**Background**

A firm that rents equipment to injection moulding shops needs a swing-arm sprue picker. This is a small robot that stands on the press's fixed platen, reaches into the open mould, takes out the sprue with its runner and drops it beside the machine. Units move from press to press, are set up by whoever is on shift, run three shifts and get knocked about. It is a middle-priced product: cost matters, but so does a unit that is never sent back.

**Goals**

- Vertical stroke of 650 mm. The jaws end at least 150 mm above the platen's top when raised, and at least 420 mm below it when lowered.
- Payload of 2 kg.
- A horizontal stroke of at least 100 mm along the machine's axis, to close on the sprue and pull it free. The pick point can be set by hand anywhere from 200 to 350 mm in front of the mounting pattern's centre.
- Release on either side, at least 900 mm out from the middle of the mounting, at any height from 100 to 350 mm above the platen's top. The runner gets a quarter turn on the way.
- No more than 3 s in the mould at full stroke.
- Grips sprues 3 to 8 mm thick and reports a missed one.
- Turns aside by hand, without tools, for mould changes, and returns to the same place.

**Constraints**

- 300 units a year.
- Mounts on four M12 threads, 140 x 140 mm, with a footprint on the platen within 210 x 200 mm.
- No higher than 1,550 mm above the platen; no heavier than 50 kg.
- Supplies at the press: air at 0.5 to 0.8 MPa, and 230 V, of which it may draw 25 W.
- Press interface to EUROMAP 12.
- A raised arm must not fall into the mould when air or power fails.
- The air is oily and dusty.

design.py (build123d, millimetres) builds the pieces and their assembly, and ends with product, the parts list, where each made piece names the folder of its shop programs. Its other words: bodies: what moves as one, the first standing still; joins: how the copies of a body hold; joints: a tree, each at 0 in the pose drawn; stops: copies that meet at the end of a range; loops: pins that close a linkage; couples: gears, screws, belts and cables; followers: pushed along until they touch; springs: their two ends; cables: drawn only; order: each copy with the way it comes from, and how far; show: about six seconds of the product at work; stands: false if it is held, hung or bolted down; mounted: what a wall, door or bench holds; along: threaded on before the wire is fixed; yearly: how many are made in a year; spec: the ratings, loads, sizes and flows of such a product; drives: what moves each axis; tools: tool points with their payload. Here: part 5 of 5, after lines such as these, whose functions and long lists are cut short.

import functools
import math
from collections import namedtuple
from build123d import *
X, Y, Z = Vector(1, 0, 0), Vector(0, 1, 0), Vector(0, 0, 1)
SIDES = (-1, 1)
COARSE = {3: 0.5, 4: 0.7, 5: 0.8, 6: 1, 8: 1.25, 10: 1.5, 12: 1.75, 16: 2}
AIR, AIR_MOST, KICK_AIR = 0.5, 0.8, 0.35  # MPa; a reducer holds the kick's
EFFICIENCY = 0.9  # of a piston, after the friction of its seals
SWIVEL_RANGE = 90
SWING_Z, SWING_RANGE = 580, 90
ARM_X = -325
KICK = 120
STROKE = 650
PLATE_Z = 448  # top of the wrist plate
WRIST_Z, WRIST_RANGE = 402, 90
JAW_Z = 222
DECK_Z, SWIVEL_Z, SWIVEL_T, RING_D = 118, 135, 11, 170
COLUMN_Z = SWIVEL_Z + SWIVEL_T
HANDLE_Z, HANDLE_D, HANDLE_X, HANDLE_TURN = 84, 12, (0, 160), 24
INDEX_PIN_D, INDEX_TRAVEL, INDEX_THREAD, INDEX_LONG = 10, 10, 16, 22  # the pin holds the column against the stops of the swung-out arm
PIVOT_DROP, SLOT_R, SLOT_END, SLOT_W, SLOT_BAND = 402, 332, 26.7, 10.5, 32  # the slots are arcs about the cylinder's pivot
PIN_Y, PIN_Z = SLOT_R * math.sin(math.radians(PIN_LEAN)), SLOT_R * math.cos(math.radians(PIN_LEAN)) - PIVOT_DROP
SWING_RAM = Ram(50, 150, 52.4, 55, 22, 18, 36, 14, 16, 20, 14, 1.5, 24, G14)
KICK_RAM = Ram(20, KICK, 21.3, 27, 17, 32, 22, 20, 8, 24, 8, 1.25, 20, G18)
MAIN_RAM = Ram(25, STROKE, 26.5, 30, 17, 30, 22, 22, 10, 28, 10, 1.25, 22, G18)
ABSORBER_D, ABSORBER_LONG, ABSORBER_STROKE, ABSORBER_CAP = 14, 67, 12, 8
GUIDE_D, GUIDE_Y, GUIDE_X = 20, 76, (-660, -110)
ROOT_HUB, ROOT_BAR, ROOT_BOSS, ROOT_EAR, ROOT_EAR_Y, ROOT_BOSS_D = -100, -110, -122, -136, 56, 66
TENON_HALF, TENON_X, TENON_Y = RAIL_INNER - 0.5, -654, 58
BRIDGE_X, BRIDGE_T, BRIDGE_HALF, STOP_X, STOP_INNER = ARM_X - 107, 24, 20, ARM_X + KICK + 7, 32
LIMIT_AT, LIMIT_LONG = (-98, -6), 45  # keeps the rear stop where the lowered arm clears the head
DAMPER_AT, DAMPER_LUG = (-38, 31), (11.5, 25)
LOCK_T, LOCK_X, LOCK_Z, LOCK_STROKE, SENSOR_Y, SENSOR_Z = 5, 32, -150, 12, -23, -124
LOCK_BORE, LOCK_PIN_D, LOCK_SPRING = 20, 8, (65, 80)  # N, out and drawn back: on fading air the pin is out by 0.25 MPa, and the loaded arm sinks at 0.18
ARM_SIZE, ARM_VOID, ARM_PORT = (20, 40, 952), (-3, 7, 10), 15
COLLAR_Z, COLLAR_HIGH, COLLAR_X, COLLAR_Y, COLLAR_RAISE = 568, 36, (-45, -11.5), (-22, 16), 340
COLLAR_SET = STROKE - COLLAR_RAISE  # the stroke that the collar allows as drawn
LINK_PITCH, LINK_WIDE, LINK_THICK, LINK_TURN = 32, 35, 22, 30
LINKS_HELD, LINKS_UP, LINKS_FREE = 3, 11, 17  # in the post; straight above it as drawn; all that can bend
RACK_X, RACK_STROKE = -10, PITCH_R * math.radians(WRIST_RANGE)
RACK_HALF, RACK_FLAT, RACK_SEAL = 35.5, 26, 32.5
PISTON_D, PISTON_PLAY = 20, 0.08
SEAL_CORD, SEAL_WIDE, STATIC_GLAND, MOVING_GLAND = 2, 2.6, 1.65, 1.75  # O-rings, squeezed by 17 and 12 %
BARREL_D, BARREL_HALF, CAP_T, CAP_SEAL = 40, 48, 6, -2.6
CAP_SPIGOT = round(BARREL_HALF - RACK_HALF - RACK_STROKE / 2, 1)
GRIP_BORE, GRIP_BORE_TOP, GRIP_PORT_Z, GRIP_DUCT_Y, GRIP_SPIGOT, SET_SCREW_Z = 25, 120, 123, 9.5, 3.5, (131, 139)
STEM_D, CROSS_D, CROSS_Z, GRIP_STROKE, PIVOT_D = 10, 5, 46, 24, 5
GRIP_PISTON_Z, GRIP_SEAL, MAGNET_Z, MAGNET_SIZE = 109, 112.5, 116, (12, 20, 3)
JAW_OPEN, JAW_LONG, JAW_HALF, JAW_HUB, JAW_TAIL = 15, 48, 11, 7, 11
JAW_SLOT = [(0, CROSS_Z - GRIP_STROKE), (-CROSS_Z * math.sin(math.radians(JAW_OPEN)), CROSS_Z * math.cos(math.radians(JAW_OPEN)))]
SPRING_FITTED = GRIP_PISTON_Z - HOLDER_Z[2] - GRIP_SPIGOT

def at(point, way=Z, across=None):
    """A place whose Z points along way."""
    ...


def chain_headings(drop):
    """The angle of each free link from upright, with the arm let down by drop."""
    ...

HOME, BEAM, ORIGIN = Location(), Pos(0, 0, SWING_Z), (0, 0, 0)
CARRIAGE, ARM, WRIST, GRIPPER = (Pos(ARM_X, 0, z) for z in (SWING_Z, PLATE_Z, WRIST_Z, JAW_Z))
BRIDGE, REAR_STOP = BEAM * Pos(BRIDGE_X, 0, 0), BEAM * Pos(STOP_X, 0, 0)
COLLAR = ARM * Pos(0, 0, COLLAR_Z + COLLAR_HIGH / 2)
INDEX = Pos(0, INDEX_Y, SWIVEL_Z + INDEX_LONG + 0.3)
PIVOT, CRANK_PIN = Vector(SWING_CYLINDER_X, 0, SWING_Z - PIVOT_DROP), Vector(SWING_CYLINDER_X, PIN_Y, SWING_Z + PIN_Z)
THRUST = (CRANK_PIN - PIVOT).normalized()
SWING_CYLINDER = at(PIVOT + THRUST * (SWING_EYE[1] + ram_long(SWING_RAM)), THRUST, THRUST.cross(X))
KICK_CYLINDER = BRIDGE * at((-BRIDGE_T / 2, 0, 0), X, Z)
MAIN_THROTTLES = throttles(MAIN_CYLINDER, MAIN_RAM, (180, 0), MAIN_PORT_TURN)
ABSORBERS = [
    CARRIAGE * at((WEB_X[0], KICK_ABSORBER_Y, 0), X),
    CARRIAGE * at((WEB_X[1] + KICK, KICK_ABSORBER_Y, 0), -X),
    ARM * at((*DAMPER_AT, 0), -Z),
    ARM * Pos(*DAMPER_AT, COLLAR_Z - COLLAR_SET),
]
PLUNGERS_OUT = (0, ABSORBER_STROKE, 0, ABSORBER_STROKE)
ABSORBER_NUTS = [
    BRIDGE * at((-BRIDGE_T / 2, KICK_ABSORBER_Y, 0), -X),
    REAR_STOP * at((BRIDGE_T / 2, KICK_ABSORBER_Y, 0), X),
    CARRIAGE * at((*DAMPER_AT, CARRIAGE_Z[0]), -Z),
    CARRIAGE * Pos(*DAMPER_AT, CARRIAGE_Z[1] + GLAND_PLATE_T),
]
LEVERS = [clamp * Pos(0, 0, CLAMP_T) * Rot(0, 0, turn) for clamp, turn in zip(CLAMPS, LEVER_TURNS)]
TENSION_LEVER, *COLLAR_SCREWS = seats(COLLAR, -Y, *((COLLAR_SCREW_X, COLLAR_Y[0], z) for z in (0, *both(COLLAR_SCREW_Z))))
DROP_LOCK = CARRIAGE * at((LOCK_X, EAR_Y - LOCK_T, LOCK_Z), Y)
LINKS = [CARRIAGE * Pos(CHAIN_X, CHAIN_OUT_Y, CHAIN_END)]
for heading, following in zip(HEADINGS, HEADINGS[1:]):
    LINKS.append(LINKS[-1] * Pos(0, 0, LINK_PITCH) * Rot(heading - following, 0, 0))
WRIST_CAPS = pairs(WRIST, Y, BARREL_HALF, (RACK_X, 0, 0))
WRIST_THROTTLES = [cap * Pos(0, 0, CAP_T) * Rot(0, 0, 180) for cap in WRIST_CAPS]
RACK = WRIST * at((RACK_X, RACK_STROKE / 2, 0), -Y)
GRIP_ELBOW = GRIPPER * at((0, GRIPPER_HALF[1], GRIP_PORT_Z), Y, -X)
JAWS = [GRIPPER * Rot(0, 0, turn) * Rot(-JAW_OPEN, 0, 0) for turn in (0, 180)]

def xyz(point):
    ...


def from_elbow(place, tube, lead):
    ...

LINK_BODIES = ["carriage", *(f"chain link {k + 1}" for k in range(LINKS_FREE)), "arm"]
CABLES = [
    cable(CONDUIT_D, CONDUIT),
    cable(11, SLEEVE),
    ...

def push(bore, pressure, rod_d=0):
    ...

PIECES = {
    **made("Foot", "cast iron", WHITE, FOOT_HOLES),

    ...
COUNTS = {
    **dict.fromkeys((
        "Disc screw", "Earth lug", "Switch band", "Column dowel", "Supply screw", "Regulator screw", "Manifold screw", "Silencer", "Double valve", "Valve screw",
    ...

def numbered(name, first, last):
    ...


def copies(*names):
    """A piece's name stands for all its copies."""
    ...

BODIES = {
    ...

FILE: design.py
    "grip piston": copies("Gripper piston", "Piston seal", "Piston magnet", "Cross pin"),
    "jaw 1": ["Jaw-1"],
    "jaw 2": ["Jaw-2"],
}


def joint(name, kind, on, moves, place, span, **more):
    """A joint along the Z axis of a place."""
    return {"name": name, "type": kind, "on": on, "moves": moves, "at": xyz(place.position), "axis": xyz(place.z_axis.direction), "range": list(span), **more}


def stops(name, span, first, last=None):
    return [{"joint": name, "at": value, "between": list(between)} for value, between in zip(span, (first, last or first))]


def chain_bends(drop):
    headings = [0, *chain_headings(drop)]
    return [b - a for a, b in zip(headings, headings[1:])]


REACH = (TENON_X - BRIDGE_X + BRIDGE_T / 2, KICK)
STOP_SETTING = (REACH[0] - KICK, ROOT_EAR - STOP_X - BRIDGE_T / 2 - LIMIT_LONG)
COLLAR_SETTING = (-COLLAR_SET, COLLAR_RAISE)
EASED = 60  # a clamping screw's turn from tight to free; it can be turned on until it comes out
COLLAR_CLAMPS = {"collar lever": TENSION_LEVER, **{f"collar screw {k}": place for k, place in enumerate(COLLAR_SCREWS, 1)}}
JOINTS = [
    joint("swivel lock", "screw", "foot", "swivel lock", at((0, 0, COLUMN_Z), -Z), (0, HANDLE_TURN), pitch=COARSE[16]),
    joint("swivel", "hinge", "foot", "column", Pos(0, 0, SWIVEL_Z), (0, SWIVEL_RANGE), after={"swivel lock": HANDLE_TURN, "index pin": INDEX_TRAVEL}, holds_by=["Clamp disc-1", "Swivel plate-1"]),
    joint("index pin", "slide", "column", "index pin", INDEX, (0, INDEX_TRAVEL)),
    joint("swing", "hinge", "column", "beam", BEAM * at(ORIGIN, X), (0, SWING_RANGE)),
    joint("swing cylinder", "hinge", "column", "swing cylinder", at(PIVOT, X), (-5, 5)),
    joint("swing rod", "slide", "swing cylinder", "swing rod", SWING_CYLINDER, (0, SWING_RAM.stroke)),
    joint("reach", "slide", "beam", "bridge", BRIDGE * at((0, GUIDE_Y, 0), X), REACH, after={"lever 1": EASED, "lever 2": EASED}, holds_by=["Clamp plate-1", "Beam rail-1"]),
    joint("rear stop", "slide", "beam", "rear stop", REAR_STOP * at((0, -GUIDE_Y, 0), X), STOP_SETTING,
          after={"lever 1": EASED, "lever 2": EASED, "lever 3": EASED, "reach": REACH[0]}, holds_by=["Clamp plate-3", "Beam rail-1"]),
    *(joint(f"lever {k}", "screw", on, f"lever {k}", place, (0, EASED), pitch=COARSE[6]) for k, (on, place) in enumerate(zip(("bridge", "bridge", "rear stop"), LEVERS), 1)),
    joint("kick", "slide", "bridge", "carriage", KICK_CYLINDER, (0, KICK)),
    joint("drop lock", "slide", "carriage", "drop lock", DROP_LOCK * at(ORIGIN, -Z), (0, LOCK_STROKE)),
    joint("vertical", "slide", "carriage", "arm", CARRIAGE * at(ORIGIN, -Z), (0, STROKE), after={"drop lock": LOCK_STROKE, "collar": COLLAR_RAISE}),
    *(joint(f"plunger {k}", "slide", on, f"plunger {k}", place, (-out, ABSORBER_STROKE - out))
      for k, (on, place, out) in enumerate(zip(("bridge", "rear stop", "carriage", "carriage"), ABSORBERS, PLUNGERS_OUT), 1)),
    joint("collar", "slide", "arm", "collar", COLLAR, COLLAR_SETTING, after=dict.fromkeys(COLLAR_CLAMPS, EASED), holds_by=["Collar jaw-1", "Guide rail-1"]),
    *(joint(name, "screw", "collar", name, place, (0, EASED), pitch=COARSE[6]) for name, place in COLLAR_CLAMPS.items()),
    *(joint(moves, "hinge", on, moves, place * at(ORIGIN, -X), (round(-1.05 * bend), round(1.05 * LINK_TURN - bend)), limp=True)
      for on, moves, place, bend in zip(LINK_BODIES, LINK_BODIES[1:], LINKS[LINKS_HELD:], chain_bends(0))),
    joint("wrist", "hinge", "arm", "gripper", WRIST, (0, WRIST_RANGE)),
    joint("rack", "slide", "arm", "rack", RACK, (0, RACK_STROKE)),
    joint("grip", "slide", "gripper", "grip piston", GRIPPER * at((0, 0, GRIP_SEAL), -Z), (0, GRIP_STROKE)),
    *(joint(f"jaw {k}", "hinge", "gripper", f"jaw {k}", place * at(ORIGIN, X), (0, JAW_OPEN)) for k, place in enumerate(JAWS, 1)),
]


def drive(name, by, force, speed, spring=0, air=(AIR, AIR_MOST)):
    """force: at the joint in its weaker direction, for 1 MPa; speed: as the throttles are set. Check plates, not brakes, hold the axes at a stop."""
    rated, peak = (round(EFFICIENCY * force * pressure - spring) for pressure in air)
    return {"joint": name, "by": by, "rated": rated, "peak": peak, "speed": speed, "brake": False}


def put(way, travel, *names):
    return {"put": copies(*names), "from": xyz(way), "travel": travel}


def both_ends(axis, travel, *names):
    """The first half of the copies from one end of axis, then the rest from the other."""
    halves = [(copies(name)[:COUNTS[name] // 2], copies(name)[COUNTS[name] // 2:]) for name in names]
    return [put(axis * s, travel, *half[s > 0]) for s in SIDES for half in halves]


def group(name, first, *steps):
    return {"group": name, "steps": [{"put": copies(*first)}, *steps]}


def absorber(k, way):
    return [put(way, 90, f"Absorber-{k}", f"Absorber plunger-{k}"), put(ABSORBER_NUTS[k - 1].z_axis.direction, 70, f"Absorber nut-{k}")]


RACK_THROUGH = BARREL_HALF - RACK_SEAL + SEAL_WIDE / 2 + RACK_STROKE / 2  # brings the rack's bare groove out of the barrel
ORDER = [
    {"put": ["Foot-1"]},
    put(Z, 30, "Stop pin", "Bonding screw"), put(Z, 40, "Swivel plate"), put(Z, 30, "Clamp disc"), put(Z, 40, "Disc screw"),
    put(-Z, 130, "Lock shim"), put(-Z, 130, "Lock washer"), put(-Z, 180, "Lock screw"), put(X, 100, "Lock handle"),
    put(Z, 20, "Column dowel", "Index nut"), put(Z, 40, "Index body", "Index pin"),
    put(Z, 60, "Column"),
    *({"put": copies(name)[k::2], "path": [[0, 0, 28], [0, s * 60, 0]]} for name in ("Column washer", "Column screw") for k, s in enumerate(SIDES)),
    put(-X, 20, "Column grommet"), put(-Y, 50, "Shipping screw"),

    group("supply", ["Supply tray"], put(-Y, 20, "Power supply"), put(Y, 20, "Supply screw")),
    put(-Y, 130, "@supply"), put(-Y, 130, "Tray screw", "Standoff", "Earth lug-1"), put(-Y, 130, "Earth washer-1"), put(-Y, 130, "Earth screw"),
    put(-Y, 90, "Main board"), put(-Y, 90, "Board screw"), put(Y, 20, "Mains socket", "Press socket", "Signal socket"),
    group("control cover", ["Control cover"], put(-Y, 40, "Mains switch", "Switch rocker"), put(-Y, 40, "Fuse holder", "Stop button"), put(Y, 40, "Fuse nut", "Button nut"),
          put(-Y, 20, "Earth stud"), put(Y, 40, "Earth lug-2"), put(Y, 40, "Earth washer-2"), put(Y, 40, "Earth nut")),
    put(-Y, 30, "@control cover"), *both_ends(X, 30, "Cover screw"),
    group("regulator", ["Filter regulator"], put(X, 20, "Air inlet"), put(-X, 20, "Regulator elbow"), put(Z, 40, "Regulator bracket"), put(Z, 40, "Regulator nut")),
    put(Y, 60, "@regulator"), put(Y, 70, "Regulator screw"),
    group("valve base", ["Valve base"], put(-Y, 10, "Manifold nut", "Shut-off nut"), *both_ends(-X, 10, "Hood nut")),
    put(Y, 30, "@valve base"), put(Y, 30, "Box screw"), put(Z, 20, "Box grommet"), put(Z, 30, "Conduit gland-1"), put(-Z, 20, "Gland nut-1"),
    group("valves", ["Manifold"], put(-Z, 20, "Silencer"), put(Z, 20, "Lock valve"), put(Z, 20, "Supply fitting"), put(Y, 20, "Check plate", "Reducer plate"), put(Y, 20, "Double valve", "Single valve", "Grip valve"),
          put(Y, 50, "Valve screw", "Stack screw"), put(Y, 30, "Valve fitting", "Small fitting", "Branch fitting")),
    put(Y, 90, "@valves"), put(Y, 60, "Manifold screw"), put(Y, 80, "Shut-off valve"), put(Y, 50, "Shut-off screw"), put(Y, 30, "Shut-off elbow"),
    put(Y, 130, "Valve cover"), *both_ends(X, 20, "Hood screw"),

    put(X, 30, "Head circlip"),
    group("swing shaft", ["Swing shaft"], put(X, 210, "Front bearing outer", "Front bearing inner")), put(-X, 210, "@swing shaft"),
    put(X, 70, "Swing bearing outer", "Swing bearing inner"), put(X, 60, "Shaft nut"), put(-Z, 20, "Root key", "Hub key"),
    group("crank", ["Angle plate"], put(X, 20, "Swing hub"), put(X, 50, "Hub screw"), put(-X, 70, "Angle pin"), put(X, 60, "Pin cone")),
    put(X, 60, "@crank"), put(-Y, 70, "Hub clamp screw"), put(X, 40, "Clevis stud"),
    group("swing drive", ["Swing cylinder", "Swing rod"], put(THRUST, 40, "Swing rod nut"), put(THRUST, 30, "Rod eye"),
          *(put(X, 30, f"Eye bearing outer-{k}", f"Eye bearing inner-{k}") for k in (1, 2)), put(X, 20, "Eye circlip"),
          put(THRUST.cross(X), 20, "Swing throttle"), put(X, 20, "Reed switch"), {"put": copies("Switch band"), "in_place": "tied"}),
    put(X, 60, "@swing drive"), put(X, 30, "Pin shim"), put(X, 30, "Pin nut"), put(Z, 14, "Stud clip"),

    put(-X, 60, "Root bracket"), put(-X, 30, "End washer"), put(-X, 40, "Root screw"), put(-X, 40, "Guide shaft"),

    group("rear stop", ["Rear stop"], put(X, 20, "Limit post"), *absorber(2, X)), put(-X, 500, "@rear stop"),
    group("carriage", ["Carriage"], put(X, 90, "Ball bush"), *both_ends(X, 30, "Bush circlip"), put(-X, 20, "Housing circlip-1"), put(X, 160, "Short bush-1"), put(X, 120, "Bush spacer"),
          put(X, 60, "Short bush-2"), put(X, 20, "Housing circlip-2"), put(X, 100, "Guide block"), put(-X, 50, "Block screw"), put(-X, 40, "Kick joint"),
          put(Z, 20, "Gland plate"), put(Z, 20, "Gland screw"), *absorber(3, -Z), *absorber(4, Z), put(Z, 30, "Conduit gland-2"), put(-Z, 20, "Gland nut-2")),
    put(-X, 400, "@carriage"),
    group("bridge", ["Kick bridge"], put(-X, 10, "Nose shim-1"), put(-X, 70, "Kick cylinder", "Kick rod"), put(X, 30, "Kick rod nut"), *absorber(1, -X), put(Z, 20, "Kick throttle")),
    put(-X, 280, "@bridge"), put(-X, 20, "End plate"), put(-X, 50, "Guide screw"), *both_ends(Y, 30, "Rail dowel", "Beam rail", "Beam screw"),
    put(Z, 30, *numbered("Clamp plate", 1, 3)), *(put(Z, 40, f"Lever stud-{k}", f"Lever handle-{k}") for k in (1, 2, 3)),

    put(Z, 180, "Nose shim-2"), put(Z, 180, "Main cylinder", "Main rod"), *(put(place.z_axis.direction, 20, f"Main throttle-{k}") for k, place in enumerate(MAIN_THROTTLES, 1)),
    put(-Z, 30, "Main rod nut"), put(-Z, 30, "Floating joint"),
    group("rack", ["Rack piston"], put(Y, 20, "Rack seal-1")),
    *(group(f"cap {k}", [f"Wrist cap-{k}"], put(Y * -s, 20, f"Cap seal-{k}")) for k, s in enumerate(SIDES, 1)),
    group("wrist", ["Wrist housing"], put(Z, 70, "Lower bearing outer", "Lower bearing inner"), put(Y, 90, "@rack"),
          {**put(-Y, 40, "Rack seal-2"), "aside": dict.fromkeys(("Rack piston-1", "Rack seal-1"), xyz(-Y * RACK_THROUGH))}, put(Z, 100, "Wrist shaft"), put(Z, 20, "Wrist dowel"),
          put(Z, 20, "Upper bearing outer", "Upper bearing inner"), put(-Y, 20, "@cap 1"), put(Y, 20, "@cap 2"), *both_ends(Y, 20, "Cap screw", "Wrist throttle")),
    group("arm", ["Arm profile"], put(-X, 20, "Guide rail"), put(-X, 30, "Rail screw"), put(-Z, 30, "Wrist plate"), put(-Z, 40, "Arm screw"),
          put(-Z, 30, "@wrist"), put(-Z, 80, "Wrist screw"), put(Z, 30, "Target screw")),
    put(-Z, 920, "@arm"), put(-Y, 20, "Hole plug", "Exit grommet"), put(X, 20, "Chain bracket", "Entry grommet"), put(X, 60, "Bracket screw"),
    group("collar", ["Stop collar"], put(-Y, 30, "Collar jaw"), put(-Y, 30, "Collar screw"), put(-Y, 30, "Tension lever")),
    put(Z, 400, "@collar"), put(-X, 30, "Top screw"),
    group("grip piston", ["Gripper piston"], put(Z, 20, "Piston seal"), put(Z, 20, "Piston magnet")),
    group("gripper", ["Jaw holder"], put(Z, 20, "Gripper spring"), put(Z, 80, "@grip piston"), put(Z, 70, "Gripper body"), put(-Z, 80, "Holder screw"),
          put(-Y, 40, "Jaw-1"), put(Y, 40, "Jaw-2"), put(X, 40, "Pivot pin", "Cross pin"), put(Z, 70, "Sprue sensor"), put(Y, 20, "Sensor screw"), put(Y, 20, "Grip elbow")),
    put(-Z, 40, "@gripper"), put(-Y, 20, "Set screw"),
    group("drop lock", ["Lock plate"], put(-Y, 40, "Lock cylinder", "Lock pin"), put(Y, 30, "Lock cylinder nut"), put(-X, 20, "Lock elbow"),
          put(-Y, 20, "Sensor nut"), put(-Y, 50, "Arm-up sensor")),
    put(-Y, 40, "@drop lock"), put(-Y, 30, "Lock plate screw"),

    group("chain post", ["Chain post"], put(-X, 20, "Chain arm"), put(-X, 20, "Post screw"), put(X, 10, "Post nut")),
    put(-Y, 20, "@chain post"), put(-Y, 30, "Chain arm screw"),
    put(Y, 40, "Chain fixed end"), *({"put": [link], "in_place": "opened"} for link in (*numbered("Chain link", 1, LINKS_HELD + LINKS_FREE), "Chain moving end-1")),
    put(-Y, 20, *numbered("Chain screw", 1, 4)), put(Y, 20, *numbered("Chain nut", 1, 4)),
    {"put": copies("Tube tie", "Kick tie"), "in_place": "tied"},
]


def cycle(*steps):
    """Steps (seconds, changes); all other axes hold, and the chain rolls after the arm."""
    pose, moves = dict.fromkeys(("swivel", "swing", "reach", "kick", "drop lock", "vertical", "rack", "grip"), 0), []
    for seconds, changes in steps:
        start, parts = pose["vertical"], 10 if "vertical" in changes else 1
        pose.update(changes)
        for k in range(1, parts + 1):
            drop = start + (pose["vertical"] - start) * k / parts
            bends = {body: round(now - drawn, 3) for body, now, drawn in zip(LINK_BODIES[1:], chain_bends(drop), chain_bends(0)) if body not in FOLLOWING_LINKS}
            moves.append({"move": {**pose, "vertical": drop, **bends}, "seconds": seconds / parts, "steady": parts > 1})
    return moves


def air_way(elbow, room):
    return {"of": "air", "bar": 10 * AIR, "in": xyz(from_elbow(elbow, 4, 0)[0]), "out": xyz(room.position), "bore": 1.5}


FOLLOWING_LINKS = LINK_BODIES[LINKS_UP + 1], LINK_BODIES[LINKS_FREE]
SWING_LEVER = PIVOT_DROP * -PIN_Z / (SLOT_R + SWING_RAM.stroke) / 1000  # in metres, swung out
product = {
    "name": "Swing-arm sprue picker",
    "yearly": 300,
    "pieces": PIECES,
    "bodies": BODIES,
    "joins": [
        *([pin, seat, "press"] for name, seat in (("Stop pin", "Foot-1"), ("Column dowel", "Swivel plate-1"),
                                                  ("Manifold nut", "Valve base-1"), ("Shut-off nut", "Valve base-1"), ("Hood nut", "Valve base-1"),
                                                  ("Cross pin", "Gripper piston-1"), ("Pivot pin", "Jaw holder-1"), ("Earth stud", "Control cover-1"),
                                                  ("Hole plug", "Arm profile-1"), ("Exit grommet", "Arm profile-1"), ("Entry grommet", "Arm profile-1"),
                                                  ("Swing bearing outer", "Column-1"), ("Upper bearing inner", "Wrist shaft-1"), ("Lower bearing inner", "Wrist shaft-1"),
                                                  ("Front bearing outer", "Column-1"), ("Front bearing inner", "Swing shaft-1"), ("Root bracket", "Swing shaft-1"),
                                                  ("Lower bearing outer", "Wrist housing-1"), ("Wrist dowel", "Wrist housing-1")) for pin in copies(name)),
        *([pin, seat, "press"] for pin, seat in zip(copies("Rail dowel"), 2 * ("End plate-1", "Root bracket-1", "Root bracket-1"))),
        ["Swing hub-1", "Swing shaft-1", "clamp"],
        ["Piston magnet-1", "Gripper piston-1", "glue"],
        ["Mains switch-1", "Control cover-1", "snap"],
        *([f"Switch band-{k}", held, "clamp"] for k in (1, 2) for held in ("Swing cylinder-1", f"Reed switch-{k}")),
        *([clip, "Ball bush-1", "snap"] for clip in copies("Bush circlip")),
        *([tie, "Main cylinder-1", "tie"] for tie in copies("Tube tie")),
        ["Kick tie-1", "Kick cylinder-1", "tie"],
    ],
    "joints": JOINTS,
    "stops": [
        *stops("swivel", (0, SWIVEL_RANGE), ("Swivel plate-1", "Stop pin-1")),
        *stops("swing rod", (0, SWING_RAM.stroke), ("Swing rod-1", "Swing cylinder-1")),
        *stops("reach", REACH, ("Kick bridge-1", "End plate-1"), ("Carriage-1", "Absorber plunger-2")),
        *stops("rear stop", STOP_SETTING, ("Absorber plunger-2", "Carriage-1"), ("Limit post-1", "Root bracket-1")),
        *stops("kick", (0, KICK), ("Kick rod-1", "Kick cylinder-1")),
        *stops("drop lock", (0, LOCK_STROKE), ("Lock pin-1", "Lock cylinder-1")),
        *stops("vertical", (0, STROKE), ("Main rod-1", "Main cylinder-1")),
        *stops("collar", COLLAR_SETTING, ("Stop collar-1", "Absorber plunger-4"), ("Stop collar-1", "Top screw-1")),
        *stops("rack", (0, RACK_STROKE), ("Rack piston-1", "Wrist cap-2"), ("Rack piston-1", "Wrist cap-1")),
        *stops("grip", (0, GRIP_STROKE), ("Gripper piston-1", "Gripper body-1"), ("Jaw-1", "Jaw-2")),
    ],
    "loops": [
        {"between": ["swing rod", "beam"], "at": xyz(CRANK_PIN), "axis": xyz(X)},
        {"between": LINK_BODIES[-2:], "at": xyz(LINKS[-1].position), "axis": xyz(X)},
        *({"between": [f"jaw {k}", "grip piston"], "type": "slot", "at": [ARM_X, 0, JAW_Z + CROSS_Z], "axis": xyz(X),
           "along": xyz(((place * Pos(0, *JAW_SLOT[1])).position - (place * Pos(0, *JAW_SLOT[0])).position).normalized())} for k, place in enumerate(JAWS, 1)),
    ],
    "couples": [{"follows": "wrist", "drive": "rack", "ratio": WRIST_RANGE / RACK_STROKE, "between": ["Wrist shaft-1", "Rack piston-1"]}],
    "followers": [{"joint": f"plunger {k}", "between": [f"Absorber plunger-{k}", striker], "toward": 1} for k, striker in enumerate(("Carriage-1", "Carriage-1", "Wrist plate-1", "Stop collar-1"), 1)],
    "springs": [{"copy": "Gripper spring-1", "from": ["gripper", [ARM_X, 0, JAW_Z + GRIP_PISTON_Z - SPRING_FITTED]], "to": ["grip piston", [ARM_X, 0, JAW_Z + GRIP_PISTON_Z]]}],
    "drives": [
        drive("swing", ["Swing cylinder-1", "Swing rod-1"], push(SWING_RAM.bore, 1) * SWING_LEVER, 120),
        drive("kick", ["Kick cylinder-1", "Kick rod-1"], push(KICK_RAM.bore, 1, KICK_RAM.rod), 500, air=(KICK_AIR, KICK_AIR)),
        drive("vertical", ["Main cylinder-1", "Main rod-1"], push(MAIN_RAM.bore, 1, MAIN_RAM.rod), 1500),  # 1200 with the full payload at the longest reach, 700 with a smooth runner of 2 kg
        drive("drop lock", ["Lock cylinder-1", "Lock pin-1"], push(LOCK_BORE, 1, LOCK_PIN_D), 200, spring=LOCK_SPRING[1]),
        drive("rack", ["Wrist housing-1", "Rack piston-1"], push(PISTON_D, 1), 50),
        drive("grip", ["Gripper body-1", "Gripper piston-1"], push(GRIP_BORE, 1), 140, spring=51),
    ],
    "tools": [{"on": "Jaw holder-1", "at": [ARM_X, 0, JAW_Z - JAW_LONG + 8], "payload_kg": 2}],
    "cables": CABLES,
    "order": ORDER,
    "show": cycle(
        (0.2, {"drop lock": LOCK_STROKE}), (0.6, {"vertical": COLLAR_SET}), (0.5, {"kick": KICK}), (0.3, {"grip": GRIP_STROKE}), (0.5, {"kick": 0}), (0.6, {"vertical": 0}),
        (1, {"swing": SWING_RANGE, "rack": RACK_STROKE}), (0.6, {"vertical": COLLAR_SET}), (0.3, {"grip": 0}), (0.6, {"vertical": 0}), (1, {"swing": 0, "rack": 0}), (0.2, {"drop lock": 0})),
    "stands": False,
    "mounted": ["Foot-1"],
    "spec": {
        "grams": 43000,
        "size": [None, None, PLATE_Z + ARM_SIZE[2]], "volts": 230, "watts": 25,
        "loads": [
            {"on": "Stop collar-1", "newtons": 1150, "way": xyz(Z), "at": xyz((ARM * Pos(*DAMPER_AT, COLLAR_Z)).position)},
            {"on": "Lock handle-1", "newtons": 200, "way": xyz(Y), "at": [HANDLE_X[1] - 10, 0, HANDLE_Z]},
            *({"in": copy, "bar": 10 * AIR_MOST} for copy in copies("Wrist housing", "Gripper body")),
        ],
        "flows": [air_way(GRIP_ELBOW, GRIPPER * Pos(0, GRIP_DUCT_Y, GRIP_BORE_TOP + 1)), *(air_way(elbow, cap * Pos(0, 0, 1 - CAP_SPIGOT)) for elbow, cap in zip(WRIST_THROTTLES, WRIST_CAPS))],
    },
}
